Our bottling customers still stack returnable bottle crates by hand. We want a four-axis palletizing robot arm for them, complete with crate gripper.

1. Volume is 400 a year. It is a middle-priced machine; cost counts, but standstill costs the customer more.
2. It carries 250 kg, gripper included, at a reach of 3.15 m from its turning axis.
3. Pallets may stand anywhere round it: 180° of turn each way.
4. It stacks six layers on 150 mm pallets, in rows 1.7 to 2.6 m from its centre, with 150 mm of lift to spare.
5. Speed is 95°/s at waist and arms, and 240°/s at the tool.
6. It returns to a taught point within 0.2 mm.
7. The load stays level throughout, also with the power off.
8. It takes four crates at once, centred 210 and 595 mm each side of the row's middle. A crate is 378 × 300 × 300 mm and weighs 19.3 kg full. Its rim is 14 mm wide and 50 mm deep, with openings below. Rows stand wall to wall. No crate may fall if air fails.
9. The tool face follows ISO 9409-1-160, with M12 threads.
10. It connects to our cabinet: four 400 V servo drives (three of 17 A, one of 5 A), 24 V, RS-485, CANopen, and air at 6 bar.
11. When power is cut, every axis holds. A fitter can release each one singly at the robot, using the cabinet's 24 V.
12. Halls are wet: motors, gearboxes, bearings, sockets and control boards need IP67.
13. The feet fit a 1.1 m square and take M20 anchors. Everything together weighs at most 2,400 kg.
14. We work in cast iron, machining and welded plate. Our deburring tumbler takes nothing over 300 mm long, and hand deburring must stay small.

# The design

**Design decisions**

**1. Arm lengths come from the pallet.** Four full crates weigh 77 kg and the gripper about 85 kg, so 162 of the 250 kg is used. Crate bottoms hang 498 mm below the tool face. The face must therefore work from 648 mm (first layer) to 2,298 mm (sixth layer plus lift).
- The lower arm is 1,280 mm and the upper arm 1,350 mm. The shoulder lies 300 mm ahead of the waist axis, and the tool axis 260 mm ahead of the wrist pivot.
- The angle between the arms runs from 20° to 160°. Reach is 300 + 1,280 sin 80° + 1,350 cos 10° + 260 = 3,150 mm.
- With the base on the floor, the top layer at 2.6 m asks for 2,675 mm from shoulder to wrist, and the arms span 2,590. A 500 mm riser brings this down to 2,382.

**2. Both arm drives sit at the shoulder.** The alternative is a drive at the elbow. It puts 85 kg of motor and reducer out there, and the shoulder must carry the payload at its full lever: 2,450 N × 2.85 m = 7,000 N m. Instead, a 520 mm crank on the shoulder line tilts the upper arm through a parallel rod. The lower arm then feels the payload only at the elbow: 2,450 × 1.26 = 3,100 N m. The price is that each arm reaches its end angles only with the other one set to suit.

**3. Rods keep the load level.** A fifth motor would need its own brake and would sag when that is released. Two rods and a triangular link tie the wrist to a horn on the frame.
- The horn stands at 160° and the wrist's mast at 40°, so each is square to its rod near the middle of the swing. The worst mast lever is 450 × sin 20° = 154 mm.
- The payload's 640 N m and about 100 from the wrist then make 4.8 kN in the rod. A 44 × 4 mm tube with 1,350 mm between its pivots buckles at about 115 kN.

**4. The drive rod is sized at the flat angle.** At 20° or 160° its lever is only 520 × sin 20° = 178 mm, so peak torque makes 12,200 / 0.178 = 69 kN. A cast I-section, 94 × 66 mm with a 16 mm web, sees about 20 MPa, and the eyes 69,000 / (2 × 15 × 70) = 33 on average; ductile iron yields at about 250. Each eye has one spherical roller bearing, which forgives small errors between crank and arm.

**5. Springs relieve the lower arm.** A counterweight on a 0.5 m lever would need 815 kg for 4,000 N m, which breaks the mass limit. A spring cylinder between elbow and frame pulls 13.5 kN on a 297 mm lever with the arm at 85°, also 4,000 N m. It is welded shut and exchanged whole.

**6. Torque, axis by axis.** Rated torque is motor × ratio × 0.85; peak is 2.5 times that. Link masses are estimates. When a drive brakes, the gears' friction adds to its motor's torque. The full 75 N m would then put 75 × 168 / 0.85 = 14,800 on the waist's reducer and 75 × 192 / 0.85 = 16,900 on the arms', which bear 12,250. While they brake, these drives are therefore limited to 61 N m at the waist's motor and 54 at the arms'.
- **Waist:** 30 N m × 168 gives 4,280 N m, peak 10,700. At full reach arms and load have about 3,900 kg m², and gear and rotor add about 1,200, so peak torque reaches 95°/s in about 0.8 s. The reducer bears 12,250; its case screws hold 15,700 by friction.
- **Lower arm:** 30 × 192 gives 4,890, peak 12,200. With the balancer's help it holds about 4,000 at most. The reducer bears 12,250; its case screws hold 18,100.
- **Upper arm:** the same drive. Payload and wrist ask 300 × 9.81 × 1.35 = 3,970, and the links bring this to about 5,100. That is 4% over the continuous rating for lifting. Standing still, the gears' friction no longer adds to the load, and the motor needs at most 5,100 / 192 = 27 N m of its 30.
- **Tool:** 6.5 × 81 gives 447, taken as 440. A peak of 1,100 would exceed the reducer's 780, so the drive is limited to 8 N m at the motor. That gives 550 when it drives, and 760 when it brakes and the gears' friction adds to it. The loaded row has about 33 kg m², so rated torque reaches 240°/s in about 0.3 s. The disc's screws hold 2,100.

**7. A tilting stop gives the full turn.** A fixed 80 mm stop and a 70 mm block at 321 mm radius would block 13° at each end. A bar that tilts 20° each way lets the frame pass 180° and stops it a little over 1° later. A crash may bend the bar, so its pin has a puller thread. At full speed and reach the stop must take 0.5 × 5,100 × 1.66² = 7,000 J; whether bar, pin and block can has to be calculated before release.

**8. Iron where stiffness counts, aluminium far out.** Base, frame, arms, crank and drive rod are ductile iron castings. At 400 a year, patterns replace long weldments that would need straightening. Triangle and wrist housing are cast in A356 to spare the arm.

**9. Most passive pivots run without play.** Elbow, wrist, triangle and levelling rods turn on taper roller bearings set by lock nuts, for the 0.2 mm. Crank and lower arm share one ball bearing that floats axially, because the reducers already place both.

**10. The gripper works inside the crates.** Outside jaws find no room between rows, and a friction clamp lets go when air fails. Sixteen hooks reach down inside the crates and take the rims from below. Their seats follow a circle about the shaft, so crate weight cannot swing them open. Eight combs centre the crates, which hang 2 mm below the guide blocks.

**11. Cables go through the middle.** The waist has an 88 mm bore. A free length of 550 mm takes the 180° twist: 327° a metre, of the cables' 378°. Bus and air cross the tool axis in a bought slip ring with an air union. Four sunk buttons on the left cheek release the brakes singly.

**Bought:** motors with resolver and brake, cycloidal reducers, bearings, seals, air cylinders, valves, sensors, cables and plugs.

**Making**
- Large castings: sand cast with cores, 3 mm of stock on milled faces; opposite bores share one set-up or locate on plugs.
- Levelling rods: eyes welded on first, then bored, so weld distortion is cut away.
- Riser: plate, tube and flat bar, welded; the base's seats are milled afterwards.
- The arm's pivot shafts and pins: 42CrMo4, turned, with ground seats.
- Gears: hobbed last, from steel bought hardened and tempered.
- Plates: cut by laser or plasma. Small covers are tumbled; plates, bars and shafts over 300 mm that hands meet are chamfered by machine.

**Assembly**
1. Join frame, waist reducer and base; set them on the riser; lower in the waist motor.
2. Hoist lower arm and crank between the cheeks; push in both reducers from outside; add covers and motors.
3. Fit upper arm, elbow bearings and drive rod.
4. Hang on the wrist, built on the bench, then triangle and levelling rods.
5. Screw on the gripper.
6. Lay the harness, fasten its clamps, fit boards and covers.
7. Slide on the balancer, held at pin distance by two jacking screws.

For service, motors come off from outside, and the board cover comes 130 mm off on its cable loops. An arm's motor takes the brake with it, and the arm would drop. Lower arm and crank are therefore first locked to the frame, each at its zero, by a 25 mm pin of 42CrMo4; it costs four bored holes. The crank's pin takes the full 5,100 N m at 267 mm radius: 19 kN, and about 370 MPa in bending, where this steel, quenched and tempered, yields at 750. The lower arm then stands upright, with the load above its shoulder. Even without the balancer it asks only about 250 N m when it is 1° off plumb, and its pin holds 3,300. Both pins are to come with the robot, each with a collar that sets its depth; their holes are drawn, but the pins aren't in the model yet. Where a dead motor can't bring its arm to zero, a hoist carries the arm there with the brake released.

**Check against the brief**

- Volume and price: processes suit 400 a year; not costed. Standstill: exchange times and the life of reducers and bearings are still to be established.
- 250 kg at 3.15 m: reach met, load not yet shown. The upper arm moves the load within peak torque, and near level its motor holds all 250 kg still with 27 of its 30 N m. But link masses are estimates, and the motor's r.m.s. torque over a cycle must be worked out; above 30 N m the cycle must be slower.
- Full turn: met, 180° each way.
- Six layers: met. The corners of the field need 1,215 to 2,382 mm from shoulder to wrist; the linkage gives 460 to 2,590.
- Speed: met by gearing, 95 and 240°/s, at up to 3,040 and 3,240 motor rpm, of 3,200 and 4,500 allowed. Cycle time is to be tested.
- 0.2 mm: to be tested.
- Level load: met by the rods, without power.
- Crates: four taken, wall to wall as long as the next row is no higher, since the gripper is wider than a crate; holding without air is to be tested.
- Tool face: met, with the 160 mm circle, M12 threads and 100 mm centring. The disc is 230 mm across to reach round the reducer, where the standard has 200; its front is therefore turned down to 200 over 12 mm.
- Cabinet: 17 A and 5 A motors, 24 V, RS-485, CANopen and air at 6 bar match. Peak torque takes 42 A from each 17 A drive and about 6 A from the 5 A drive; the buyer has yet to confirm that they give it.
- Holding: met. Arm brakes give 55 × 192 = 10,560 N m, more than either arm asks even without the balancer, 4,000 + 4,000 = 8,000 at most. The buttons need the cabinet's 24 V.
- IP67: to be tested for the listed items. Base and arms themselves are open. The gearbox breather is specified without an IP rating; a membrane type with IP67 must replace it.
- Feet: met, 1,000 mm square, M20.
- Mass: met by estimate: robot 1,650, riser under 400 and gripper 85, so about 2,100 kg in all.
- Deburring: partly met. Edges where cuts run into cast skin, and the ends of the tray's two guards, still need a hand tool. The tumbler doesn't take the long parts that hands meet, from the 309 mm stop bar to the 1,570 mm rails. They are chamfered by machine, which costs machine time; the hand time left on the castings has to be measured.
- Open point: the drive's limit keeps the tool axis within its reducer's 780 N m, but a stop button lets the motor's brake act in full turn. That can put 9 × 81 / 0.85 = 860 N m on the reducer. An arm's brake can likewise put 55 × 192 / 0.85 = 12,400 N m on a reducer that bears 12,250. The supplier must confirm both for such stops.

design.py (build123d, millimetres) builds the pieces and their assembly, and ends with product, the parts list, where each made piece names the folder of its shop programs. Its other words: bodies: what moves as one, the first standing still; joins: how the copies of a body hold; joints: a tree, each at 0 in the pose drawn; stops: copies that meet at the end of a range; loops: pins that close a linkage; couples: gears, screws, belts and cables; followers: pushed along until they touch; springs: their two ends; order: each copy with the way it comes from, and how far; show: about six seconds of the product at work; stands: false if it is held, hung or bolted down; mounted: what a wall, door or bench holds; along: threaded on before the wire is fixed; pushed: stays until it is moved on; yearly: how many are made in a year; spec: the ratings, loads, sizes and flows of such a product; drives: what moves each axis; tools: tool points with their payload; unit: two parts of one bought reducer or screw; harnesses: wires and cables with their ends, holds and runs, cut to length. Part 1 of 6:

FILE: design.py
"""Four-axis palletizing robot, 250 kg and 3.15 m, on its riser, with a gripper for four bottle crates."""

import math
from bisect import bisect
from collections import defaultdict, namedtuple
from functools import cache

from build123d import *


X, Y, Z = Vector(1, 0, 0), Vector(0, 1, 0), Vector(0, 0, 1)

# ---- Axes and links
RISER_HEIGHT = 500
SHOULDER_X, SHOULDER_Z = 300, 815
LOWER_ARM, UPPER_ARM, CRANK = 1280, 1350, 520
FLANGE_AHEAD, FLANGE_BELOW = 260, 247
HORN_LENGTH, HORN_ANGLE = 480, 160
MAST_LENGTH, MAST_ANGLE = 450, 40
HORN = X.rotate(Axis.Z, HORN_ANGLE) * HORN_LENGTH
MAST = X.rotate(Axis.Z, MAST_ANGLE) * MAST_LENGTH
ANCHOR = 300  # the balancer's pin above the shoulder axis
AXIS_1, AXIS_2, AXIS_3, AXIS_4 = -33, 18, 12, -12
RANGE_2, RANGE_3 = (-42, 85), (-20, 120)
RISER_YAW = -13

# ---- Shop sizes
DRAFT, STOCK, LEAD_IN, PRINT = 1.5, 3, 1, 25
EDGE_BREAK, FINGER_HOLE = 0.5, 20  # parts too large for the tumbler are chamfered, plates also round windows over this size
SEAM = (4, 1.5)  # what fettling leaves of a mould's parting: width, height
PITCH = {3: 0.5, 4: 0.7, 5: 0.8, 6: 1, 8: 1.25, 10: 1.5, 12: 1.75, 16: 2, 20: 2.5, 24: 3}
HEAD = {3: 5.5, 4: 7, 5: 8.5, 6: 10, 8: 13, 10: 16, 12: 18, 16: 24, 24: 36}  # ISO 4762
KEY = {3: 2.5, 4: 3, 5: 4, 6: 5, 8: 6, 10: 8, 12: 10, 16: 14, 24: 19}
CLEAR = {3: 3.4, 4: 4.5, 5: 5.5, 6: 6.6, 8: 9, 10: 11, 12: 13.5, 16: 17.5, 20: 22, 24: 30}
BOTTOMING = 1.6  # pitches of plain hole under a bottoming tap, where the wall must stay closed
PRESS, SEAT, SLIP = 0.05, 0.02, 0.06  # on the diameter: pressed, at a bearing's ring (m6, N7), sliding
PIN_PRESS, STUB_PRESS, WARM_SEAT, FLOAT = 0.08, 0.09, 0.05, 0.03  # overhung pins and elbow shafts, fitted chilled; a cup in aluminium (R7); a floating ring (G7)
CAP_PRESS, DOWEL_PRESS = 0.09, 0.03  # a thin turned cap or bush; a hole reamed under size
CORD, CORD_GROOVE, CORD_SQUEEZED = 3, 4, 2.3  # the gearboxes' O-rings: 23% squeeze, 77% fill

# ---- Riser: a plate on four legs, with a rim of square tube
RISER_SIDE, RISER_PLATE, RISER_CORNER, RISER_EDGE = 980, 30, 6, 1
RIM_WIDTH, RIM_HEIGHT, RIM_WALL = 50, 50, 5
LEG_SIDE, LEG_WALL, LEG_SPACING = 140, 8, 720
FOOT_SIDE, FOOT_PLATE, FOOT_HOLES = 280, 20, 210
RISER_SEAT, RISER_RIB = 1, (25, 80)  # the seats of the base's feet are milled so deep after welding; a flat bar from leg to leg carries each
RISER_UNDER = RISER_HEIGHT + RISER_SEAT - RISER_PLATE
LEG_LENGTH = RISER_UNDER - FOOT_PLATE
SLEEVE_D, SLEEVE_SHANK, SLEEVE_BORE, SLEEVE_HEIGHT = 36, 25, 12, 16  # two guide sleeves locate the base

# ---- Base. Outlines are belts round circles (x, y, radius), anticlockwise; a negative radius is hollow.
BASE_RIM, BASE_TOP, BASE_ROOF = 80, 195, 160
BASE_PLAN = [(-681, -395, 30), (-300, -225, 200), (215, -305, 80), (330, -190, 80), (25, 0, 400),
             (330, 190, 80), (215, 305, 80), (-300, 225, 200), (-681, 395, 30)]
BASE_NECK = [(0, 40), (384, 40), (384, 78), (242, 114, 25), (236, 146, 12), (215, 160, 20), (212, BASE_TOP + STOCK), (0, BASE_TOP + STOCK)]
BASE_ROOM = [(0, -PRINT), (348, -PRINT), (350, 0), (346, 62, 20), (196, 100, 25), (188, BASE_ROOF - STOCK, 15),
             (46, BASE_ROOF - STOCK, 10), (45, BASE_TOP + PRINT), (0, BASE_TOP + PRINT)]
BASE_BOX = [(-684, -392, 24), (-570, -392, 24), (-570, 392, 24), (-684, 392, 24)]
BASE_BOX_TOP, BASE_BACK = 168, -711
BASE_STRAP, BASE_STRAP_WIDTH = [(236, 106), (388, 68), (387, 86, 3), (326, 99, 3), (322, 103, 3), (236, 124)], 100  # a raised band down the front slope, from the side
BASE_EAR = [(-640, 50, 14), (-345, 50, 14), (-372, 142, 42), (-440, 190, -25), (-640, 150, 14)]
EAR_FACE, EAR_THICK, EAR_HOLE, EAR_AT = 420, 36, 36, (-372, 142)
TUNNEL_HALF, TUNNEL_TOP, TUNNEL_FLOOR, BASE_WALL = 108, 140, 16, 18
BOX_POCKET = [(-672, 186, 16), (-582, 186, 16), (-582, 380, 16), (-672, 380, 16)]
BASE_BOLT_R, BASE_BOLT_SPREAD, BASE_BOLT_SEAT, BASE_SCOOP = 400, 7.5, 37, 72
BASE_WASHER = (44, 9.5, 4)  # ISO 7089 M24: outside, wall, thickness
PANEL, PANEL_WINDOW, PANEL_SCREWS, PANEL_Z = (350, 132), (290, 84), (324, 110), 86
HATCH, HATCH_WINDOW, HATCH_SCREWS, HATCH_X = (124, 300), (84, 240), (104, 276), -626
COVER_SHEET, GASKET_SHEET, GASKET, GASKET_SPACER = 5, 3, 2, 10  # spacers on the screws hold the foam at two thirds of its thickness
# The stop of axis 1 is a bar that tilts in a slot. The frame's block pushes it over, and is stopped by it 1.4 degrees past each end of the range.
STOP_PIVOT, STOP_TILT, STOP_BAR, STOP_HEEL, STOP_SLOT = Vector(15, 321, 42), 20, (80, 279, 30), 30, 32
STOP_PAD, STOP_PAD_TOP = [(-90, 280, 10), (120, 280, 10), (120, 378, 10), (-90, 394, 10)], 112
STOP_COVER, STOP_COVER_SHEET, STOP_COVER_SLOT, STOP_COVER_SCREWS = (176, 72), 2, (146, 36), (150, 54)  # a dark plate round the slot
STOP_PIN, STOP_PIN_END, STOP_BORE = (20, 100), 276, 20.2
STOP_PIN_THREAD, STOP_PIN_SLIP = (10, 18), 20.03  # to change the bar, its pin is drawn by the ISO 8735 thread; the slot's outer wall is reamed 20 F7
HOMING_D, WAIST_HOMING = 12, Vector(-82, 326)  # with an axis at zero, a setting rod passes through a reamed hole on each side of its joint

# ---- Waist drive, heights above the base's underside
WAIST_CARRIER_R, WAIST_PILOT_R, WAIST_FLANGE_R = 190, 218, 260
SKIRT_BOTTOM, WAIST_TOP = 270, 335
WAIST_CARRIER_SCREWS, WAIST_CASE_SCREWS, GEAR_SCREWS = (140, 12), (238, 12), (78, 6)  # radius, count; at a friction of 0.10 carrier and case hold 17,600 and 15,700 N m
WAIST_SPIGOT, WAIST_SPIGOT_DEPTH = 200, 6
MODULE, GEAR_TEETH, PINION_TEETH, HELIX, BACKLASH = 3, 105, 35, 20, 0.12  # 15.6 m/s at most, and 250 MPa on the flanks at peak torque
FACE_MODULE = MODULE / math.cos(math.radians(HELIX))
GEAR_Z, GEAR_WIDTH, GEAR_WEB, GEAR_BORE, GEAR_RECESS = 360, 34, 16, 126, 280
PINION_WIDTH = 40
WAIST_RATIO, SHOULDER_RATIO, WRIST_RATIO = 56, 192, 81
WAIST_MOTOR_Z, MOTOR_COLLAR = 445, 46
MESH_LAG = (WAIST_MOTOR_Z - MOTOR_COLLAR - GEAR_Z) * math.sin(math.radians(HELIX)) / (math.pi * MODULE)  # teeth, from the gear's underside to the pinion's top
WAIST_MOTOR_ANGLE = (50.5 - MESH_LAG) * 360 / (GEAR_TEETH + PINION_TEETH)  # where a tooth meets a gap
WAIST_MOTOR = X.rotate(Axis.Z, WAIST_MOTOR_ANGLE) * FACE_MODULE * (GEAR_TEETH + PINION_TEETH) / 2
TUBE_D, TUBE_BORE, TUBE_FLANGE, TUBE_FLANGE_THICK, TUBE_TOP = 100, 88, 128, 8, 446
TUBE_Z = BASE_TOP - WAIST_SPIGOT_DEPTH - TUBE_FLANGE_THICK
GEAR_ROOM_TOP, TUBE_SEAL_TOP = 412, 430
WAIST_RING_Z, TUBE_RING_R, WAIST_FILL = 280, 56, (-150, -100)

# ---- Frame: the deck in plan, the cheeks from the side about the shoulder axis
DECK_BOTTOM, DECK_TOP = 384, 440
DECK_PLAN = [(430, -235, 40), (430, 235, 40), (-137, 187, 134), (0, 0, 300), (-190, -250, 45)]
DECK_POCKET = [(320, -140, 18), (428, -140, 18), (428, 140, 18), (320, 140, 18)]
UNDER_CHEEKS = [([(200, -250, 16), (430, -250, 16), (430, -192, 16), (255, -192, 16)], 425),
                ([(255, 192, 16), (430, 192, 16), (430, 250, 16), (388, 250, 16), (356, 224, -16)], 446)]  # plan and top of a pocket
SKIRT = [(0, SKIRT_BOTTOM - STOCK), (270, SKIRT_BOTTOM - STOCK), (274, 400), (0, 400)]
PAD_R, PAD_WIDTH, PAD_STEP, PAD_Z = 296, 50, 15, 322
LIFT_PAD_X, LIFT_PAD_Y, LIFT_PAD_Z, LIFT_HOLES = (-228, 150), 340, (364, 412), (-148, 70)
STOP_BLOCK, STOP_BLOCK_Z = 70, 272
CHEEK_IN, CHEEK_OUT, CHEEK_DRAFT, CHEEK_POCKET = 165, 295, 7, 278
RIGHT_CHEEK = [(0, 0, 260), (HORN.X, HORN.Y, 66), (-350, -135, -54), (-256, -402, 40), (135, -402, 40)]
LEFT_CHEEK = [(0, 0, 260), (-240, -70, 44), (-236, -402, 40), (135, -402, 40)]
ANCHOR_LUG = [(0, 245, 86), (-62, 285, 26), (-85, 150, 26), (150, 130, 26), (92, 250, 30)]
HORN_RELIEF = [(-270, -222, 14), (90, -135, 14), (-270, -135, 14)]  # in plan
HORN_POCKETS = [[(-378, 182, 14), (-262, 104, 14), (-192, 200, 14)], [(-408, 112, 14), (-284, -72, 14), (-292, 38, 14), (-378, 122, 14)]]  # between them the cheek stays solid for the crank's lock pin
RIGHT_POCKET = [(0, 0, 242), (-248, -150, 30), (-248, -340, 30), (146, -340, 30)]
LEFT_POCKET = [(0, 0, 242), (-236, -70, 30), (-230, -318, 30), (152, -318, 30)]
CHEEK_HUB = [(0, 150), (172, 150), (173, 212, 10), (199, 222, 10), (203, 267, 6), (227, 269), (227, 290), (0, 290)]
CHEEK_RIBS, RIB = [(-70, -300), (78, -300), (-40, 240)], 16
BRACKET_PAD = (-288, -178)
SENSOR_POCKET = (224, 66, 238, 58, 68)  # floor x, height, y, height and width of its mouth
CABLE_HOLE, CABLE_HOLE_SIZE = (8, -288), (92, 54)
HORN_FACE, ANCHOR_FACE, PIN_BOSS_R, ANCHOR_BOSS_R = 340, 243, 42, 34
HORN_BLEND = [(60, 24, 284), (41, 0, 330)]  # the pin's boss spreads toward the cheek: radius, shift, distance from the middle plane
REDUCER_BORE, REDUCER_RECESS, REDUCER_SEAT, COVER_SEAT = 320, 380, 253, 298
BOARD_AT, BOARD_ROOM, BOARD_ROOM_FLOOR = (150, 522), (170, 92), 185
BOARD_COVER, BOARD_COVER_SCREWS = (200, 122), (184, 106)
BUTTON_AT, BUTTON_ROOM, BUTTON_ROOM_FLOOR = (288, 434), (130, 34), 225
BUTTON_PLATE, BUTTON_SCREWS, BUTTON_PITCH = (166, 50), 148, 22
BUTTON_GUARD, BUTTON_SLOT, BUTTON_GUARD_THICK = (126, 44), (90, 20), 10  # the plungers lie 5 under the guard's face
BOARD_COVER_CORNER, BUTTON_CORNER, LAND_MARGIN = 10, 24, 2  # both gaskets lie on cast pads, which are milled level with the gearbox cover's seat
BOARD_VENT, VENT_THREAD = Vector(22, 24), 12
CABLE_BAR, CABLE_BAR_AT, CABLE_BAR_SCREWS, CABLE_BAR_TIE = (310, 40, 4), Vector(-55, CHEEK_OUT + 2, 608), (62, 86), -196
CABLE_BAR_BLOCK = (84, 104, 8, -241, -194)  # the bar stands on a block at the rear of the left cheek
CHEEK_TIE = Plane((14, 220, 725), x_dir=Y, z_dir=-X)
GLAND_XS, GLAND_ZS = (88, 122, 156), (504, 540)
ARM_HOMING, CRANK_HOMING, ARM_PIN_D = Vector(64, 262), Vector(-260, 62), 25  # these two setting rods also lock the arms while a motor is off
DECK_CLAMP, WAIST_CLAMP = Vector(245, 15, 470), Vector(30, 0, 665)  # 550 of the harness stand upright under the waist clamp, and take the twist
FRAME_EARTH = Vector(150, -70, 452)

# ---- Shoulder drives, distances from the middle plane
OUTPUT_FACE, HUB_FACE, OUTPUT_D, REDUCER_BACK, REDUCER_FLANGE = 155, 160, 270, 280, 372
OUTPUT_SCREWS, CASE_SCREWS, CASE_RING = (108, 12), (174, 16), 243  # the case's M12 of class 12.9, settled to 65 kN, hold 18,100 N m at a friction of 0.10
OUTPUT_WASHER = (28, 5.5, 3)  # outside, wall, thickness; twelve 12.9 screws at 125 kN hold 24,000 N m by friction
OUTPUT_RINGS = {"Inner output O-ring": 92, "Outer output O-ring": 125}  # radii, on each side of the screws
COVER_R, COVER_SCREWS, COVER_SCREW_SEAT, MOTOR_FACE = 224, (208, 16), 16, 350
COVER_HEIGHT = MOTOR_FACE - COVER_SEAT
COVER_SPIGOT, COVER_RELIEF, PLUG_R, PLUG_SEAT, PLUG_ANGLES = 12, (369, 5), 166, 42, (90, 270, 150)  # fill, drain and level plug
COVER_SECTION = [(62, 22), (120, 20, 10), (168, 14, 6), (172, -COVER_RELIEF[1] - STOCK), (179, -COVER_RELIEF[1] - STOCK),
                 (181, -COVER_SPIGOT - STOCK), (193, -COVER_SPIGOT - STOCK), (194, -STOCK),
                 (COVER_R, -STOCK), (COVER_R - 2, 28, 10), (128, 44, 6), (125, COVER_HEIGHT + STOCK), (63, COVER_HEIGHT + STOCK)]

# ---- Servo motors
Motor = namedtuple("Motor", "side corner flange length cover spigot circle screw shaft shaft_length collar key bore rotor stator brake bearing cover_screw gear box")
MAIN_MOTOR = Motor(170, 38, 16, 260, 45, 130, 107.5, 10, 32, 85, MOTOR_COLLAR, (10, 8, 32), 76, 52, (26, 162), (188, 224), (40, 80, 18), 5, (25, 106, 70), None)  # 30 N m ask 16 kPa of its air gap, 104 across and 112 long
WRIST_MOTOR = Motor(120, 30, 12, 180, 30, 95, 72.5, 8, 22, 45, 10, (6, 6, 25), 54, 30, (26, 92), (120, 146), (25, 52, 15), 4, (17, 65, 30), (18, 52, 62))  # its connection box faces forward
INPUT_SCREW_SEAT = 13  # a motor's gear: radius, length, length of its screw

# ---- Links. Each lies in its own XY plane, with its pivots along Z, and +Z is the robot's right.
# Rows of a beam: x, y from, y to, z from, z to, corner radius.
LOWER_ROWS = [(0, -205, 150, -128, 92, 34), (120, -212, 112, -128, 92, 34), (230, -212, 62, -128, 92, 34), (330, -209, 47, -128, 92, 34),
              (560, -193, 48, -126, 92, 34), (800, -162, 58, -122, 95, 34), (950, -137, 68, -122, 100, 32),
              (1075, -114, 82, -154, 154, 26), (1180, -100, 88, -155, 155, 24), (LOWER_ARM, -88, 88, -155, 155, 24)]
LOWER_ROOM = [(40, -192, 110, -108, 64, 22), (230, -200, 48, -116, 80, 22), (330, -197, 35, -116, 80, 22), (560, -181, 36, -114, 80, 22),
              (800, -150, 46, -110, 83, 22), (950, -117, 56, -110, 87, 22), (1160, -74, 68, -98, 98, 22)]
FOOT_R, FOOT_SIDES, FOOT_GAP = 212, (-146, 97), (-116, 70)
FOOT_OPENING = [(-220, -240, 34), (36, -240, 34), (231, 240, 34), (-220, 240, 34)]
ELBOW_R, FORK_GAP, FORK_FACE = 95, 105, 162
FORK_OPENING = [(1162, -150, 24), (1385, -150, 24), (1385, 130, 24), (1066, 130, 24)]
FORK_RECESS, FORK_RECESS_FLOOR, FORK_RECESS_LEAN = [(16, 0, 12), (82, -72, 14), (260, -76, 14), (260, 76, 14), (82, 72, 14)], (936, -132), 10  # a shallow V under the fork, in front
FOOT_RIBS, FOOT_RIB = (180, 210, 240), (84, 180, 14, 10)  # directions; from and to radius, width, height
FOOT_ARC = [(143, -2), (157, -2), (155, 8, 3), (145, 8, 3)]  # section of the curved rib that joins them
ELBOW_SEAL, ELBOW_BEARING = 106, 121
CRANK_BEARING, CRANK_BEARING_FACE = (100, 150, 24), 100  # 6020
LOWER_CLAMPS = [(30, -30, -116), (880, -40, -110)]
LOWER_DAMPERS = {"Damper": (987, 87, 71), "Low damper": (1072, -119, -90)}  # x, y, direction: met just past 160 and 20 degrees between the arms
LOWER_EARTH, UPPER_EARTH, UPPER_EARTH_LEAN = Vector(0, -120, -100), Vector(490, 124, -52), 23
# Each end of axes 2 and 3 has a polyurethane block on a lug of lower arm or crank. Two degrees past the range it meets a ledge on the cheek.
BUFFER, BUFFER_R, BUFFER_SCREWS, BUFFER_SCREW_SEAT, OVERRUN = (90, 28, 35), 262, 50, 8, 2
ARM_LUG_ANGLE, ARM_LUG_THICK, ARM_LUG_SIDES, CRANK_PAD_ANGLE, CRANK_HEEL, LEDGE = -44, 30, (-160, -105), 82, (-300, -104, 262), (80, 36)
CRANK_R, CRANK_SIDES = 205, (116, 158)
CRANK_ROWS = [(-466, -52, 40, 46, 79, 12), (-420, -80, 54, 48, 116, 12), (-360, -86, 62, 96, 150, 12), (-300, -95, 76, 114, 155, 12),
              (-200, -132, 122, 118, 156, 12), (-90, -176, 172, 118, 156, 12)]
CRANK_FORK, CRANK_FORK_HALF = [(-CRANK, 0, 66), (-418, -36, 56)], 82
CRANK_OPENING = [(-610, -110, 16), (-466, -110, 16), (-424, -52, -22), (-310, 18, 16), (-310, 120, 16), (-610, 120, 16)]
CRANK_LUG = [(-50, 268, 32), (-110, 150, 20), (40, 160, 20)]
ROD_GAP, ROD_PIN_D, ROD_PIN_SEAT, ROD_PIN_RECESS = 42, 60, 72, 90
FORK_BOSS_R, WASHER_SPIGOT = 50, 4
ROD_EYE_R, ROD_EYE_HALF, ROD_HALF, ROD_WIDTH, ROD_WEB, ROD_FLUTE = 60, 35, 33, 94, 16, 25
ROD_BEARING = (50, 90, 28)  # sealed spherical roller bearing 22210
UPPER_ROWS = [(-430, 36, 104, -62, 62, 22), (-320, 44, 196, -70, 70, 24), (-190, 46, 304, -75, 75, 26), (-90, 46, 330, -75, 75, 26),
              (100, 60, 316, -75, 75, 26), (290, 84, 296, -75, 75, 26), (430, 84, 275, -75, 75, 26), (735, 40, 222, -75, 75, 26),
              (1030, 0, 160, -75, 75, 26), (1220, -29, 104, -75, 75, 24), (UPPER_ARM, -48, 55, -64, 64, 22)]
UPPER_WALL, UPPER_ROOM = 11, (-340, 1300)
UPPER_SADDLE = [(0, 0, 88), (205, -50, -118), (275, 100, 18), (-315, 150, 22), (-CRANK, 0, 66), (-380, -68, -85), (-165, -68, -85)]
SADDLE_ROOM = [(-398, 68, 26), (90, 72, 26), (90, 84, 26), (-290, 120, 26)]
SADDLE_HALF, UPPER_HUB_FACE, ELBOW_SLOT = 97, 100, 36
ELBOW_OPENING = [(-110, -120, 30), (170, -120, 30), (170, 100, 30), (-110, 100, 30)]
TAIL_OPENING = [(-610, -110, 16), (-350, -110, 16), (-350, 4, 16), (-424, 52, -22), (-466, 130, 16), (-610, 130, 16)]
WINDOWS, WINDOW_R = [((-22, 234), (165, 214)), ((458, 180), (625, 158))], 30
TIP_R, TIP_FACE, TIP_SLOT, TIP_SLOT_FROM = 60, 72, 26, 1225
UPPER_CLAMPS, UPPER_PAD = [(364, 194), (1150, 54)], 79
TIP_BOSSES, TIP_BOSS_R = [(1205, 16), (1205, 66)], 16  # on the left, tapped for a hose bracket
SADDLE_PAD, SADDLE_BOSS_R = (90, 36, 12, -205, 75), 18
TRIANGLE = [(0, 0, 44), (MAST.X, MAST.Y, 40), (118, 324, -44), (-202, 255, 24), (HORN.X, HORN.Y + 2, 40)]
TRIANGLE_CRANK = [(-560, 238), (120, 238, 100), (420, 200), (420, 250), (120, 312, 60), (-205, 312, 60), (-560, 298)]  # seen from above
TRIANGLE_PANELS = [[(-375, 168, 22), (-228, 112, 22), (-240, 218, 22)], [(172, 150, 22), (282, 252, 22), (158, 238, 22)]]
TRIANGLE_SLOT = [(-64, 202, 22), (2, 202, 22)]
TRIANGLE_RIBS, TRIANGLE_WEB = (-190, 118), 26
TRIANGLE_SIDES, TRIANGLE_PARTING, TRIANGLE_HUB, TRIANGLE_HUB_R, TRIANGLE_BOSS = (238, 312), 244, (171, 342), 64, 278
TRIANGLE_BEARINGS = (204, 300)
MAST_FACE, WRIST_SIDES, WRIST_EAR_R = 140, (84, 130), 58
WRIST_MAST = [(0, 0, 54), (150, -118, 26), (312, -118, 26), (MAST.X, MAST.Y, 48), (108, 62, -40)]
WRIST_ARM = [(0, 0, 54), (150, -118, 26), (290, -118, 26), (250, -92, 24)]
MAST_PANEL = [(192, -74, 18), (272, -74, 18), (308, 180, 14), (290, 180, 14), (192, 22, 18)]
WRIST_R, WRIST_RIM, WRIST_FACE, WRIST_BORE = 116, -78, -180, 164
WRIST_SADDLE = [(166, -130, 20), (314, -130, 20)]
WRIST_MOTOR_Y, WRIST_LUG_Y, WRIST_LUG_R = -110, -135, 124
WRIST_CASE_R, WRIST_CASE_THICK, WRIST_CASE_SCREWS, WRIST_OUTPUT_D = 102, 20, (93, 12), 140

# ---- Tool flange to ISO 9409-1-160-11-M12; the gripper takes six of its holes
DISC_D, DISC_THICK, DISC_SKIRT, DISC_RECESS = 230, 36, 45, 208
DISC_FRONT = (200, 12)  # the standard's outside diameter, and how far it goes back
TOOL_SCREWS, TOOL_CENTRE, TOOL_CENTRE_DEPTH, TOOL_DOWEL = (80, 6), 100, 8, 12
DISC_SCREWS, DISC_SCREW_SEAT, DISC_PILOT = (38, 10), 21, 5  # M12 of class 12.9, settled to 55 kN, hold 2,100 N m at a friction of 0.10
DISC_DOWEL, DISC_DOWEL_R = (10, 24), 56  # it keeps the disc's zero on the reducer
DIAMOND_LAND, DIAMOND_WIDTH, DIAMOND_UNDER = 1.5, 7, 0.014  # its head is a diamond (g6), which has 0.12 of room each way along the radius, so the pilot alone centres the disc
TOOL_WASHER = (35, 11, 5)  # DIN 6340 M12: outside, wall, thickness; 40 kN press the gripper's deck with 90 MPa

# ---- Pivots, with taper roller bearings to their data sheets
Taper = namedtuple("Taper", "bore outside width cone cup corners roller rollers angle lean apex reach shoulder")
BEARING_32008 = Taper(40, 68, 19, 19, 14.5, (1, 1), 6.6, 22, 13.856, 12.358, -114.304, 126.157, 60)
BEARING_30210 = Taper(50, 90, 21.75, 20, 17, (1.5, 1.5), 9.4, 20, 15.996, 14.12, -127.99, 143.474, 80)
BEARING_30214 = Taper(70, 125, 26.25, 24, 21, (2, 1.5), 12.9, 20, 15.996, 14.144, -179.922, 199.5, 110)
CAGE_ROOM = 4  # a cage may stand out behind its cup: so far behind it, nothing lies inside the bore of the cup's shoulder
NUT_KM8, NUT_KM10, NUT_KM14 = (40, 58, 9, 1.5), (50, 70, 11, 1.5), (70, 92, 12, 2)  # DIN 981: thread, outside, width, pitch
CIRCLIP, CIRCLIP_GROOVE, CIRCLIP_GROOVE_WIDTH, CIRCLIP_BAND, CIRCLIP_LUG, CIRCLIP_ARC = 2.5, 71, 2.65, 6.1, 7.8, 320  # DIN 472 for a bore of 68
PIN_SHANK, PIN_DEPTH, WRIST_PIN_DEPTH, PIN_COLLAR = 45, 56, 44, 50
LOCK_GROOVE, LOCK_SCREW, LOCK_DOG = (8, 4), (10, 25), (7, 5)  # the dog of an ISO 4028 screw stands in a groove half way along each pressed shank
EYE_R, EYE_WIDTH, EYE_GAP, EYE_NECK, EYE_SPIGOT = 46, 60, 2, 74, 16
EYE_MIDDLE = EYE_GAP + EYE_WIDTH / 2
INNER_CUP, EAR_CUP = 30, 33  # from the face of the pin's boss to a cup's back: of a rod eye's inner bearing, and of the one bearing in a wrist ear
OUTER_CUP, EAR_CLIP = INNER_CUP + 2 * CAGE_ROOM, EAR_CUP - CAGE_ROOM - CIRCLIP
LINK_TUBE, LINK_WALL = 44, 4
CAP_THICK, CAP_SPIGOT, CAP_STEPS = 7, 6, [(84, 4), (70, 10), (44, 15)]  # a rod eye's cap rises in three steps: diameter, height

# ---- Balancer, distances below the upper eye
BARREL_D, BARREL_WALL, BARREL_END, BARREL_LID = 204, 5, 724, 14
DRAWBAR_D, DRAWBAR_WALL, DRAWBAR_LENGTH, DRAWBAR_PLUG, DRAWBAR_PLAY, BUSH_PLAY = 80, 8, 784, 16, 0.4, 0.15
DRAWBAR_TUBE = DRAWBAR_D + 1  # it is ground to 80 h7 and chromed to 80.05; the pressed bush closes to 80.22, which leaves 0.17 of play
WIPER, BUSH_FLANGE, GUSSET_THICK = (DRAWBAR_D, 90, 7), 10, 12
JACK_SCREWS, JACK_THREAD = (75, 2, 65), 12  # radius, count and direction of the holes in the head, beside the gussets
SEAT_RING, SEAT_RIB = 4, 6  # a steel ring on each side of the guide's flange bears the springs and centres them
SPRING_SEAT, GUIDE_FLANGE, GUIDE_LENGTH, GUIDE_R = 14, 6, 110, 58
OUTER_SPRING, INNER_SPRING, SPRING_FREE = (188, 17, 5), (146, 14, 6.5), 365  # outside, wire, active coils; of opposite hands

# ---- Boards and sockets
MEASURING_BOARD, MEASURING_HOLES, BRAKE_BOARD, BRAKE_HOLES, BOARD_THICK, STANDOFF = (106, 76), (96, 66), (118, 24), 104, 1.6, 10
BOARD_CORNER, BUTTON_D = 4, 12
BATTERY, BATTERY_HOLES, BATTERY_SHIFT = (30, 56, 36), 68, -58  # it stands beside the measuring board, and comes out with the cover
POWER_SOCKET, POWER_CUTOUT, POWER_SCREWS = (113, 43), (86, 35), (103, 32)  # heavy-duty size 16 B
SOCKETS = {"signal": (88, 0, 25), "tool": (-82, 18, 16), "air": (-82, -18, 16)}  # x, y, thread
POWER_DEPTH, SOCKET_DEPTH, EARTH_LUG = 12, 16, 1
EARTH_BAR, EARTH_BAR_SCREWS, EARTH_WAYS, EARTH_PITCH = (15, 56, 12), 72, 8, 6.5
DAMPER_D, DAMPER_HEIGHTS = 50, {"Damper": 30, "Low damper": 20}

# ---- Cable clamps, on a spacer
CLAMP_LENGTH, CLAMP_THICK, CLAMP_AXIS, CLAMP_SCREWS = 56, 30, 64, 40
TRUNK_BORE, ARM_BORE = 28, 17
TIE_MOUNT, HOSE_TIE_X, WRIST_TIE_AT, WRIST_TIE_LEAN = (18, 12, 9), 200, (137, -4, -107), 27

# ---- Gripper, from the tool face
TRAY_D, TRAY_SHEET, GUARD_HEIGHT, GUARD_SHEET, GUARD_ARC = 500, 4, 60, 2, 160
GRIP_DECK, GRIP_DECK_THICK = 1160, 15
GRIP_HALF, SIDE_SHEET, GRIP_LENGTH, GRIP_SPLIT = 170, 6, 1570, 22
GRIP_INSIDE = GRIP_HALF - SIDE_SHEET
GRIP_DECK_UNDER = -TRAY_SHEET - GRIP_DECK_THICK
RAIL, RAIL_TOP, SIDE_TOP, SIDE_RISE = 40, -112, -62, (222, 580)
SIDE_WINDOWS = [(100, -88, 104, 30), (402, -56, 200, 62), (705, -88, 104, 30), (252, -62, 12, 70), (276, -62, 12, 70), (548, -62, 12, 70)]
DECK_SCREW_XS = (240, 402, 562)
CROSS_THICK, CROSS_SCREW_ZS = 15, (-70, -104)
CROSS_XS = (GRIP_SPLIT, GRIP_LENGTH / 2 - CROSS_THICK)
HOOK_SHAFT_D, HOOK_SHAFT_Y, HOOK_SHAFT_Z, HOOK_BUSH = 20, 146, -87, (20, 23, 11.5, 30, 1.5)
HOOK_SHEET, HOOK_HUB_R, HOOK_SPACING, HOOK_STROKE, HOOK_END_PLAY = 8, 16, 210, 25, 0.6
CYLINDER_X, CYLINDER_SIDE, CYLINDER_HEIGHT, CYLINDER_SCREWS, CYLINDER_ROD = 402, 65, 70, 46.5, 8  # ISO 21287, 50 x 25
YOKE_PIN_Y, YOKE_PIN, YOKE = 22, 8, (20, 64, 20)
YOKE_Z = GRIP_DECK_UNDER - CYLINDER_HEIGHT - CYLINDER_ROD - HOOK_STROKE - YOKE[2] / 2
GUIDE_BLOCK, GUIDE_SPACING = (62, 30, 44), 240
GUIDE_SCREW_SEAT, GUIDE_WASHER = 10, (16, 3.8, 1.6)  # ISO 7089 M8: outside, wall, thickness
COMB_SHEET, COMB_SCREWS, COMB_PLAY, COMB_DEPTH = 4, 120, 1, 32
REST_PAD, REST_PIN, REST_PITCH = (56, 25, 15), (8, 60), 18
CRATE, CRATE_XS, CRATE_WALL, CRATE_WINDOW = (378, 300, 300), (-595, -210, 210, 595), 5, (326, 208, 50)
CRATE_RIM, CRATE_PLAY, HOOK_RAMP = 14, 2, (5, 4)  # the ribbed rim's width; it hangs so far under the pads, and the hooks' ramps lift one that stands 6 low
HOOK_INSET = 2  # a shut hook's toe ends so far inside the crate's wall, so crates can stand wall to wall
PAD_UNDER = RAIL_TOP - RAIL - GUIDE_BLOCK[2]
CRATE_TOP = PAD_UNDER - CRATE_PLAY
BOTTLE_PITCH, CRATE_POINT = (70, 68), (36, 18)  # the long windows' sills rise to a point between the bottles
BOTTLE = [(0, 0), (32, 0, 5), (32, 130, 30), (15, 175, 40), (12, 228), (14, 229), (14, 238, 2), (0, 238)]
FEED_INNER, FEED_SPLIT, FEED_OUTER, FEED_HEIGHT, FEED_SCREWS = 125, 150, 176, 56, (166, 4)
FEED_DOWEL, FEED_DOWEL_R, TORQUE_PIN, TORQUE_GAP = (6, 24), 163, (10, 16, 8), 4  # the pin: shoulder, its length, thread
FEED_SLOT = 2  # the rotor has a hole for one dowel, and for the other a radial slot that is so much longer than wide
IO_BOX, IO_BOX_X, IO_BOX_LID = (120, 200, 120), -400, 30
DECK_SHIELD, DECK_SHIELD_SHEET, DECK_SHIELD_SCREWS = (300, 64), 4, 240  # an upright plate at each end of the deck
VALVES, VALVES_X = (200, 110, 62), 440
SENSOR_AT, SENSOR_LENGTH = Vector(160, CRATE_TOP - 13), 22  # in a comb's finger, facing the crate's rim
PISTON_SENSOR = (8, 7, 34)  # in a slot of each cylinder
LEAD_XS, LEAD_Y = (-530, -290, 290, 530), 88  # where the sensors' leads pass the deck


# ================================================================ Shapes that many pieces share

def toward(angle):
    return X.rotate(Axis.Z, angle)


def circle_of(radius, count, start=None, z=0, about=(0, 0, 0)):
    """Evenly spaced points; without a start they straddle the X axis."""
    start = 180 / count if start is None else start
    return [Vector(about) + toward(start + 360 * k / count) * radius + Z * z for k in range(count)]


def corners_of(width, height, z=0, about=(0, 0, 0)):
    return [Vector(about) + Vector(i * width / 2, j * height / 2, z) for i, j in ((-1, -1), (1, -1), (1, 1), (-1, 1))]


def six_round(width, height):
    """The corners, and the middles of the long sides."""
    return corners_of(width, height) + [(Y * height if width > height else X * width) * side / 2 for side in BOTH]


def oblong(width, height, radius, x=0, y=0):
    return [(x + p.X, y + p.Y, radius) for p in corners_of(width - 2 * radius, height - 2 * radius)]


def flipped(rounds):
    return [(x, -y, r) for x, y, r in reversed(rounds)]


def belt(rounds, inset=0.0):
    """The outline of lines and arcs that runs anticlockwise round circles (x, y, radius)."""
    circles = [(Vector(x, y), r - inset) for x, y, r in rounds]
    spans = []
    for (a, ra), (b, rb) in zip(circles, circles[1:] + circles[:1]):
        normal = (b - a).normalized().rotate(Axis.Z, -math.degrees(math.acos((ra - rb) / (b - a).length)))
        spans.append((a + normal * ra, b + normal * rb))
    edges = []
    for (start, end), (onward, _) in zip(spans, spans[1:] + spans[:1]):
        edges.append(Edge.make_line(start, end))
        if (onward - end).length > 1e-4:
            edges.append(Edge.make_tangent_arc(end, end - start, onward))
    return Wire(edges)


def slab(rounds, z0, z1, edges=(0, 0), parting=0.0, draft=DRAFT, at=Plane.XY, rounded=True):
    """A cast plate from z0 to z1, widest toward the parting, with its lower and upper edges rounded or bevelled."""
    widest = min(max(parting, z0), z1)
    slope = math.tan(math.radians(draft))
    solid = Solid.make_loft([Pos(0, 0, z) * belt(rounds, abs(z - widest) * slope) for z in sorted({z0, widest, z1})], ruled=True)
    for z, radius in zip((z0, z1), edges):
        if radius:
            rim = [e for e in solid.edges() if abs((e @ 0.5).Z - z) < 1e-3]
            solid = solid.fillet(radius, rim) if rounded else solid.chamfer(radius, None, rim)
    return at * solid


def profile(points, rounded=False):
    """A face in the XZ plane through (r, z); a third number breaks that corner, by a chamfer or a radius."""
    spots = [Vector(p[0], 0, p[1]) for p in points]
    face = Face(Wire.make_polygon(spots))
    for spot, point in zip(spots, points):
        if len(point) > 2:
            corner = [face.vertices().sort_by_distance(spot)[0]]
            face = face.fillet_2d(point[2], corner) if rounded else face.chamfer_2d(point[2], point[2], corner)
    return face


def spun(points, at=Plane.XY, rounded=True):
    """A cast body of revolution."""
    return at * Solid.revolve(profile(points, rounded), 360, Axis.Z)


def boss(x, y, radius, z0, z1, edge=0, parting=0.0, draft=DRAFT, at=Plane.XY):
    """A round cast boss, or the core of a cast hole, widest toward the parting."""
    widest = min(max(parting, z0), z1)
    rim = [(radius - abs(z - widest) * math.tan(math.radians(draft)), z, *[edge] * (edge > 0 and z != widest)) for z in sorted({z0, widest, z1})]
    return at * (Pos(x, y) * spun([(0, z0), *rim, (0, z1)]))


def row_at(rows, x):
    """A beam's row at any x, on curves that pass through the given rows and never overshoot them."""
    rates = [[(v - u) / (b[0] - a[0]) for u, v in zip(a, b)] for a, b in zip(rows, rows[1:])]
    slopes = [rates[0], *([2 * p * q / (p + q) if p * q > 0 else 0 for p, q in zip(a, b)] for a, b in zip(rates, rates[1:])), rates[-1]]
    k = min(max(bisect([r[0] for r in rows], x) - 1, 0), len(rows) - 2)
    h = rows[k + 1][0] - rows[k][0]
    t = (x - rows[k][0]) / h
    return [(1 + 2 * t) * (1 - t) ** 2 * a + t * (1 - t) ** 2 * h * p + t * t * (3 - 2 * t) * b + t * t * (t - 1) * h * q
            for a, b, p, q in zip(rows[k], rows[k + 1], slopes[k], slopes[k + 1])]


def beam(rows, wall=0, span=None, stations=25, seam=False):
    """A cast beam lofted along X through rounded, drafted sections; with a wall, the room inside it. The seam is the mould's parting on its -Y side."""
    first, last = span or (rows[0][0], rows[-1][0])
    slope, sections = math.tan(math.radians(2 * DRAFT)), []
    for k in range(stations):
        x, y0, y1, z0, z1, r = row_at(rows, first + (last - first) * k / (stations - 1))
        y0, y1, z0, z1, r = y0 + wall, y1 - wall, z0 + wall, z1 - wall, r - wall
        mid = 0 if rows[0][3] < 0 else (z0 + z1) / 2
        up, down = r + (z1 - mid) * slope, r + (mid - z0) * slope
        parting = [(y0, mid + SEAM[0] / 2, 0), (y0 - SEAM[1], mid, 0), (y0, mid - SEAM[0] / 2, 0)] if seam else [(y0, mid, 0)]
        rounds = [(y1, mid, 0), (y1 - up, z1 - r, r), (y0 + up, z1 - r, r), *parting, (y0 + down, z0 + r, r), (y1 - down, z0 + r, r)]
        sections.append(Plane.YZ.offset(x) * belt(rounds))
    return Solid.make_loft(sections)


# A casting is its skin less its rooms. A Seat is a round cut on the axis through "at": "top" and "floor" are measured along "way",
# "inner" is the diameter that is open or stays standing, and "kind" is face, bore (a fit, with its lead-in), spigot, groove or back (a face behind a bore).
Casting = namedtuple("Casting", "skin rooms")
Seat = namedtuple("Seat", "way at d top floor inner kind", defaults=(0, "face"))
Drilling = namedtuple("Drilling", "way at d depth tap thread pitch flat", defaults=(0, 0, 0, False))


def faced(way, at, d, level, inner=0):
    return Seat(way, at, d, level + STOCK + 1, level, inner)


def rim(way, at, d, level):
    """The chamfer that breaks the edge of a milled boss; the face stays flat to this diameter."""
    return Seat(way, at, d, level, level - 2 * LEAD_IN, kind="rim")


def drilled(way, points, d, depth, flat=False):
    """Holes that open toward way at these points."""
    return [Drilling(way, Vector(p), d, depth, flat=flat) for p in points]


def tapped(way, points, size, thread, pitch=None, spare=3):
    """Tapped holes, drilled some spare pitches deeper than their thread."""
    pitch = pitch or PITCH[size]
    return [Drilling(way, Vector(p), round(size - pitch + 0.01, 1), thread + spare * pitch, size, thread, pitch) for p in points]


def lock_seat(centre, way, shank=PIN_SHANK):
    """Where the dog of a lock screw stands, on the floor of a shank's groove."""
    return Plane(centre + way * (shank / 2 - LOCK_GROOVE[1]), z_dir=way)


def lock_holes(seats, wall):
    """The lock screws' tapped holes, from so far above the groove's floor."""
    return [hole for seat in seats for hole in tapped(seat.z_dir, [seat.origin + seat.z_dir * wall], LOCK_SCREW[0], wall, spare=BOTTOMING)]


def seat_cut(seat):
    r, inner, top, floor = seat.d / 2, seat.inner / 2, seat.top, seat.floor
    if seat.kind == "bore":
        points = [(0, floor), (r, floor), (r, top - LEAD_IN), (r + LEAD_IN, top), (r + LEAD_IN, top + 1), (0, top + 1)]
    elif seat.kind == "spigot":
        points = [(inner, floor), (r, floor), (r, top + 1), (inner - LEAD_IN - 1, top + 1), (inner, top - LEAD_IN)]
    elif seat.kind == "rim":
        points = [(r + top - floor, floor), (r + top - floor, top + 1), (r - 1, top + 1)]
    else:
        points = [(0, floor), (r, floor), (r, top), (0, top)]
    foot = Vector(seat.at) - seat.way * Vector(seat.at).dot(seat.way)
    return spun(points, Plane(foot, z_dir=seat.way))


def hole_cut(hole):
    r, tip = hole.d / 2, 0 if hole.flat else hole.d / 2 * math.tan(math.radians(31))
    mouth = [(r, -hole.thread), (hole.tap / 2, -hole.thread), (hole.tap / 2, STOCK)] if hole.tap else [(r, STOCK)]
    return spun([(0, -hole.depth - tip), (r, -hole.depth), *mouth, (0, STOCK)], Plane(hole.at, z_dir=hole.way))


def cut_seats(seats):
    add([seat_cut(seat) for seat in seats], mode=Mode.SUBTRACT, clean=False)


def cut_holes(holes):
    add([hole_cut(hole) for hole in holes], mode=Mode.SUBTRACT)


def pour(casting):
    add(casting.skin, clean=False)
    if casting.rooms:
        add(casting.rooms, mode=Mode.SUBTRACT, clean=False)


def merged(first, *others):
    return first + list(others)


def ring(bore, outside, z0, z1, edge=0):
    """The section of a plain ring, with its outer edges broken."""
    broken = [edge] * (edge > 0)
    return profile([(bore / 2, z0), (outside / 2, z0, *broken), (outside / 2, z1, *broken), (bore / 2, z1)])


STANDING = (Align.CENTER, Align.CENTER, Align.MIN)
HANGING = (Align.CENTER, Align.CENTER, Align.MAX)
ORIGIN = Vector(0, 0, 0)
BOTH = (1, -1)


# ================================================================ Base

BASE_BOLTS = [toward(45 + 90 * k + side * BASE_BOLT_SPREAD) * BASE_BOLT_R for k in range(4) for side in BOTH]
PANEL_PLANE = Plane((BASE_BACK, 0, PANEL_Z), x_dir=-Y, z_dir=-X)
HATCH_PLANE = Plane((HATCH_X, 0, BASE_BOX_TOP))
BASE_CLAMP = Vector(HATCH_X + 22, 0, TUNNEL_FLOOR)
BASE_CLAMP_SCREWS = [BASE_CLAMP + Y * side * CLAMP_SCREWS / 2 for side in BOTH]
BASE_FEET, FOOT_SEAT = circle_of(BASE_BOLT_R, 4), 210
BASE_SLEEVES, EARTH_POINT = BASE_FEET[:2], Vector(HATCH_X - 16, -74, TUNNEL_FLOOR + 2)
EARTH_SCREWS = [Y * side * EARTH_BAR_SCREWS / 2 for side in BOTH]
STOP_PLANE = Plane(STOP_PIVOT, x_dir=-X, z_dir=Y)
STOP_COVER_AT = Vector(STOP_PIVOT.X, STOP_PIVOT.Y, STOP_PAD_TOP)
STOP_PIN_MOUTH = Vector(STOP_PIVOT.X, STOP_PIN_END + 124, STOP_PIVOT.Z)
BASE_TOOLING = circle_of(300, 4, z=102)  # hold the casting on the machine
BASE_SEATS = [
    *[faced(-Z, p, FOOT_SEAT, 0) for p in BASE_FEET],
    *[Seat(-Z, p, SLEEVE_D, 0, -SLEEVE_HEIGHT - 2, 0, "bore") for p in BASE_SLEEVES],
    faced(-Z, ORIGIN, 2 * WAIST_CARRIER_SCREWS[0] + 36, -BASE_ROOF, 92),
    faced(Z, ORIGIN, 430, BASE_TOP, 92),
    Seat(Z, ORIGIN, WAIST_SPIGOT, BASE_TOP, BASE_TOP - WAIST_SPIGOT_DEPTH, 92, "bore"),
    Seat(Z, ORIGIN, TUBE_FLANGE, BASE_TOP - WAIST_SPIGOT_DEPTH, TUBE_Z, 92, "bore"),
    *[Seat(Z, p, 46, BASE_SCOOP + 2, BASE_BOLT_SEAT, CLEAR[24]) for p in BASE_BOLTS],
]
BASE_HOLES = [
    *drilled(Z, BASE_TOOLING, 9, 40),
    *drilled(Z, [p + Z * BASE_SCOOP for p in BASE_BOLTS], CLEAR[24], BASE_SCOOP + 4),
    *drilled(Z, circle_of(*WAIST_CARRIER_SCREWS, z=BASE_TOP), CLEAR[16], 38),
    *tapped(-X, [PANEL_PLANE.from_local_coords(p) for p in six_round(*PANEL_SCREWS)], 6, 13),
    *tapped(Z, [HATCH_PLANE.from_local_coords(p) for p in six_round(*HATCH_SCREWS)], 6, 11, spare=BOTTOMING),
    *tapped(-Z, [(p.X, p.Y, STOCK) for p in (*BASE_CLAMP_SCREWS, *[EARTH_POINT + q for q in EARTH_SCREWS])], 6, 18),
    *drilled(Z, [WAIST_HOMING + Z * STOP_PAD_TOP], HOMING_D, 20, flat=True), *tapped(Z, corners_of(*STOP_COVER_SCREWS, about=STOP_COVER_AT), 4, 10),
    *drilled(Y, [STOP_PIN_MOUTH], STOP_PIN_SLIP, STOP_PIN_MOUTH.Y - STOP_PIVOT.Y, flat=True), *drilled(Y, [STOP_PIN_MOUTH], STOP_PIN[0] - DOWEL_PRESS, 126, flat=True),
    *[h for side in BOTH for h in tapped(Y * side, [(-40, side * 405, 25), (-62, side * 406, 58)], 8, 10, spare=BOTTOMING)],
]


@cache
def base_casting():
    plate = slab(BASE_PLAN, STOCK, BASE_RIM, (0, 14))
    feet = [Rot(0, 0, 45 + 90 * k) * slab([(BASE_BOLT_R - 2, -54, 42), (BASE_BOLT_R - 2, 54, 42)], -STOCK, 10, parting=STOCK) for k in range(4)]
    box = slab(BASE_BOX, 40, BASE_BOX_TOP, (0, 12))
    panel_pad = slab(oblong(PANEL[0] + 8, PANEL[1] + 8, 12), -24, 0, parting=-24, at=PANEL_PLANE)
    tunnel = slab(oblong(460, 2 * TUNNEL_HALF, 30, x=-380), 40, TUNNEL_TOP, (0, 22))
    stop = slab(STOP_PAD, 40, STOP_PAD_TOP, (0, 4))
    ears = [slab(BASE_EAR, -EAR_THICK / 2, EAR_THICK / 2, (6, 6), at=Plane.XZ.offset(side * (EAR_FACE - EAR_THICK / 2))) for side in BOTH]
    scoops = [Rot(0, 0, 45 + 90 * k) * slab([(BASE_BOLT_R - 4, -52, 56), (BASE_BOLT_R - 4, 52, 56)], BASE_SCOOP, 100, parting=100, draft=40) for k in range(4)]
    strap = spun(BASE_STRAP) & slab(oblong(200, BASE_STRAP_WIDTH, 4, x=310), 60, 130, parting=60, draft=5)
    skin = merged(plate, *feet, spun(BASE_NECK), strap, box, panel_pad, tunnel, stop, *ears).cut(*scoops)
    round_stop = slab(oblong(170, 210, 30, STOP_PIVOT.X, 344), -40, STOP_PAD_TOP + 20, parting=STOP_PAD_TOP + 20, draft=5)
    wall = [(STOP_BAR[0] / 2 / math.cos(math.radians(STOP_TILT)) + y * math.tan(math.radians(STOP_TILT)), y) for y in (-STOP_PIVOT.Z - PRINT, STOP_PAD_TOP + PRINT - STOP_PIVOT.Z)]
    slot = STOP_PLANE * extrude(Face(Wire.make_polygon([*wall, *[(-x, y) for x, y in reversed(wall)]])), STOP_SLOT / 2, both=True, mode=Mode.PRIVATE)
    cable_way = merged(
        spun(BASE_ROOM) - round_stop,
        slab(oblong(500, 2 * (TUNNEL_HALF - BASE_WALL), 20, x=-380), TUNNEL_FLOOR, TUNNEL_TOP - BASE_WALL, (10, 14)),
        slab(oblong(120, 300, 16, x=HATCH_X), TUNNEL_FLOOR + 2, BASE_BOX_TOP - BASE_WALL, (8, 8)),
        slab(oblong(*HATCH_WINDOW, 14, x=HATCH_X), 100, BASE_BOX_TOP + PRINT),
        slab(oblong(*PANEL_WINDOW, 14), -50, PRINT, at=PANEL_PLANE))
    bolt_bosses = [Rot(0, 0, 45 + 90 * k) * slab(oblong(180, 198, 44, BASE_BOLT_R + 43), -40, 70, parting=70) for k in range(4)]
    under_floors = [slab(oblong(420, 2 * TUNNEL_HALF - 4, 20, x=-540), -40, 70, parting=70), slab(oblong(200, 334, 30, x=HATCH_X - 24), -40, 70, parting=70)]
    underside = slab([(x, y, r - BASE_WALL) for x, y, r in BASE_PLAN], -PRINT, BASE_RIM - 16, (0, 8), parting=STOCK).cut(*bolt_bosses, *under_floors, round_stop)
    pockets = [slab(plan, 40, BASE_BOX_TOP - 16, (0, 10)) for plan in (BOX_POCKET, flipped(BOX_POCKET))]
    eyes = [boss(*EAR_AT, EAR_HOLE / 2, -30, 30, at=Plane.XZ.offset(side * (EAR_FACE - EAR_THICK / 2))) for side in BOTH]
    return Casting(skin, [merged(cable_way, underside, *pockets), slot, *eyes])

def make_base():
    with BuildPart() as base:
        pour(base_casting())
        cut_seats(BASE_SEATS)
        cut_holes(BASE_HOLES)
    return base.part


STOP_BAR_HOLES = drilled(Z, [Z * STOP_BAR[2]], STOP_BORE, STOP_BAR[2] + 2)


def stop_bar_blank():
    width, length, thick = STOP_BAR
    with BuildPart() as bar:
        with BuildSketch():
            low_left, *others = oblong(width, length - STOP_HEEL, 6, y=(length + STOP_HEEL) / 2)
            add(Face(belt([(0, 0, STOP_HEEL), *others, low_left])))
        extrude(amount=thick)
    return bar.part


def make_stop_bar():
    return chamfered(stop_bar_blank(), drillings=STOP_BAR_HOLES)


# ================================================================ Frame

SHOULDER = Vector(SHOULDER_X, 0, SHOULDER_Z)
SIDE = Plane(SHOULDER, x_dir=X, z_dir=-Y)
BOARD_PLANE = Plane((BOARD_AT[0], COVER_SEAT, BOARD_AT[1]), x_dir=-X, z_dir=Y)
BUTTON_PLANE = Plane((BUTTON_AT[0], COVER_SEAT, BUTTON_AT[1]), x_dir=-X, z_dir=Y)
LANDS = [(plane, [(x, y, r + LAND_MARGIN) for x, y, r in oblong(*size, corner)])
         for plane, size, corner in ((BOARD_PLANE, BOARD_COVER, BOARD_COVER_CORNER), (BUTTON_PLANE, BUTTON_PLATE, BUTTON_CORNER))]
GLANDS = [Vector(x, CHEEK_IN, z) for x in GLAND_XS for z in GLAND_ZS]
PAD_ANGLES = [a for a in range(0, 360, PAD_STEP) if abs(a - WAIST_MOTOR_ANGLE) > 20 and not 250 < a < 275]
FRAME_TOOLING = {"deck": [Vector(x, y, DECK_TOP) for x, y in ((350, 0), (-208, -262))] + [Vector(-10, 322, LIFT_PAD_Z[1])],
                 "cheeks": [(-222, -130), (-140, -215), (120, -262)]}  # hold the casting on the machine
WAIST_MOTOR_SCREWS = circle_of(MAIN_MOTOR.circle, 4, z=WAIST_MOTOR_Z, about=WAIST_MOTOR)
BREATHER = SIDE.from_local_coords((-40, 256, REDUCER_SEAT + 8))  # its passage runs down a rib to the oil room, behind the floor of a cover screw's hole
FRAME_LOCKS = [lock_seat(SIDE.from_local_coords(HORN + Z * (HORN_FACE - PIN_DEPTH / 2)), -Z),
               lock_seat(SIDE.from_local_coords((0, ANCHOR, PIN_DEPTH / 2 - ANCHOR_FACE)), X.rotate(Axis.Y, -30))]


def buffer_seat(at, direction, z):
    return Plane(at + Z * z, x_dir=toward(direction + 90), z_dir=toward(direction))


ARM_BUFFERS = [buffer_seat(toward(ARM_LUG_ANGLE) * BUFFER_R + toward(ARM_LUG_ANGLE + 90 * side) * ARM_LUG_THICK / 2, ARM_LUG_ANGLE + 90 * side, ARM_LUG_SIDES[0] + BUFFER[1] / 2) for side in BOTH]
CRANK_BUFFERS = [buffer_seat(Vector(CRANK_HEEL[:2]), CRANK_HEEL[2], sum(CRANK_SIDES) / 2), buffer_seat(toward(CRANK_PAD_ANGLE) * BUFFER_R, CRANK_PAD_ANGLE - 90, sum(CRANK_SIDES) / 2)]
BUFFER_FIXINGS = [X * side * BUFFER_SCREWS / 2 for side in BOTH]
LEDGES = [Plane(Rot(0, 0, zero - end + side * OVERRUN) * seat.offset(BUFFER[2] + LEDGE[1]).location)
          for seats, zero, ends in ((ARM_BUFFERS, 90, RANGE_2), (CRANK_BUFFERS, 0, RANGE_3)) for seat, end, side in zip(seats, ends, BOTH)]


def block_behind(seat, length, depth, z0, z1, shift=0):
    """A cast block whose face is this seat."""
    corners = [seat.from_local_coords((x, 0, y)) for x, y, _ in reversed(oblong(length, depth, 5, shift, -depth / 2))]
    return slab([(p.X, p.Y, 5) for p in corners], *sorted((z0, z1)), draft=0)


FRAME_SEATS = [
    faced(-Z, ORIGIN, 550, -SKIRT_BOTTOM, 426),
    Seat(-Z, ORIGIN, 2 * WAIST_PILOT_R, -SKIRT_BOTTOM, -SKIRT_BOTTOM - 24, 426, "bore"),
    faced(-Z, ORIGIN, 156, -GEAR_ROOM_TOP, 94),
    Seat(-Z, ORIGIN, TUBE_D + 20, -GEAR_ROOM_TOP, -TUBE_SEAL_TOP, 94, "bore"),
    Seat(-Z, ORIGIN, TUBE_D + 4, -TUBE_SEAL_TOP + 1, -TUBE_TOP - 1, 94),
    faced(Z, WAIST_MOTOR, 254, WAIST_MOTOR_Z, 120),
    Seat(Z, WAIST_MOTOR, MAIN_MOTOR.spigot, WAIST_MOTOR_Z, GEAR_ROOM_TOP - 8, 120, "bore"),
    *[seat for way in (Y, -Y) for seat in (
        faced(way, SHOULDER, 2 * COVER_R + 8, COVER_SEAT, 368),
        Seat(way, SHOULDER, REDUCER_RECESS + 8, COVER_SEAT + 1, COVER_SEAT - CORD_SQUEEZED, 368),
        faced(way, SHOULDER, 366, REDUCER_SEAT, 308),
        Seat(way, SHOULDER, REDUCER_RECESS, COVER_SEAT - CORD_SQUEEZED, REDUCER_SEAT, 368, "bore"),
        Seat(way, SHOULDER, REDUCER_BORE, REDUCER_SEAT, REDUCER_SEAT - 24, 308, "bore"))],
    faced(-Y, SIDE.from_local_coords(HORN), 110, HORN_FACE),
    Seat(-Y, SIDE.from_local_coords(HORN), PIN_SHANK, HORN_FACE, HORN_FACE - PIN_DEPTH - 2, 34, "bore"),
    faced(Y, SHOULDER + Z * ANCHOR, 70, ANCHOR_FACE, 34),
    Seat(Y, SHOULDER + Z * ANCHOR, PIN_SHANK, ANCHOR_FACE, ANCHOR_FACE - PIN_DEPTH - 2, 34, "bore"),
]
FRAME_RIMS = [rim(Z, WAIST_MOTOR, 247, WAIST_MOTOR_Z), *[rim(way, SHOULDER, 2 * (COVER_R + LEAD_IN), COVER_SEAT) for way in (Y, -Y)],
              rim(-Y, SIDE.from_local_coords(HORN), 82, HORN_FACE)]
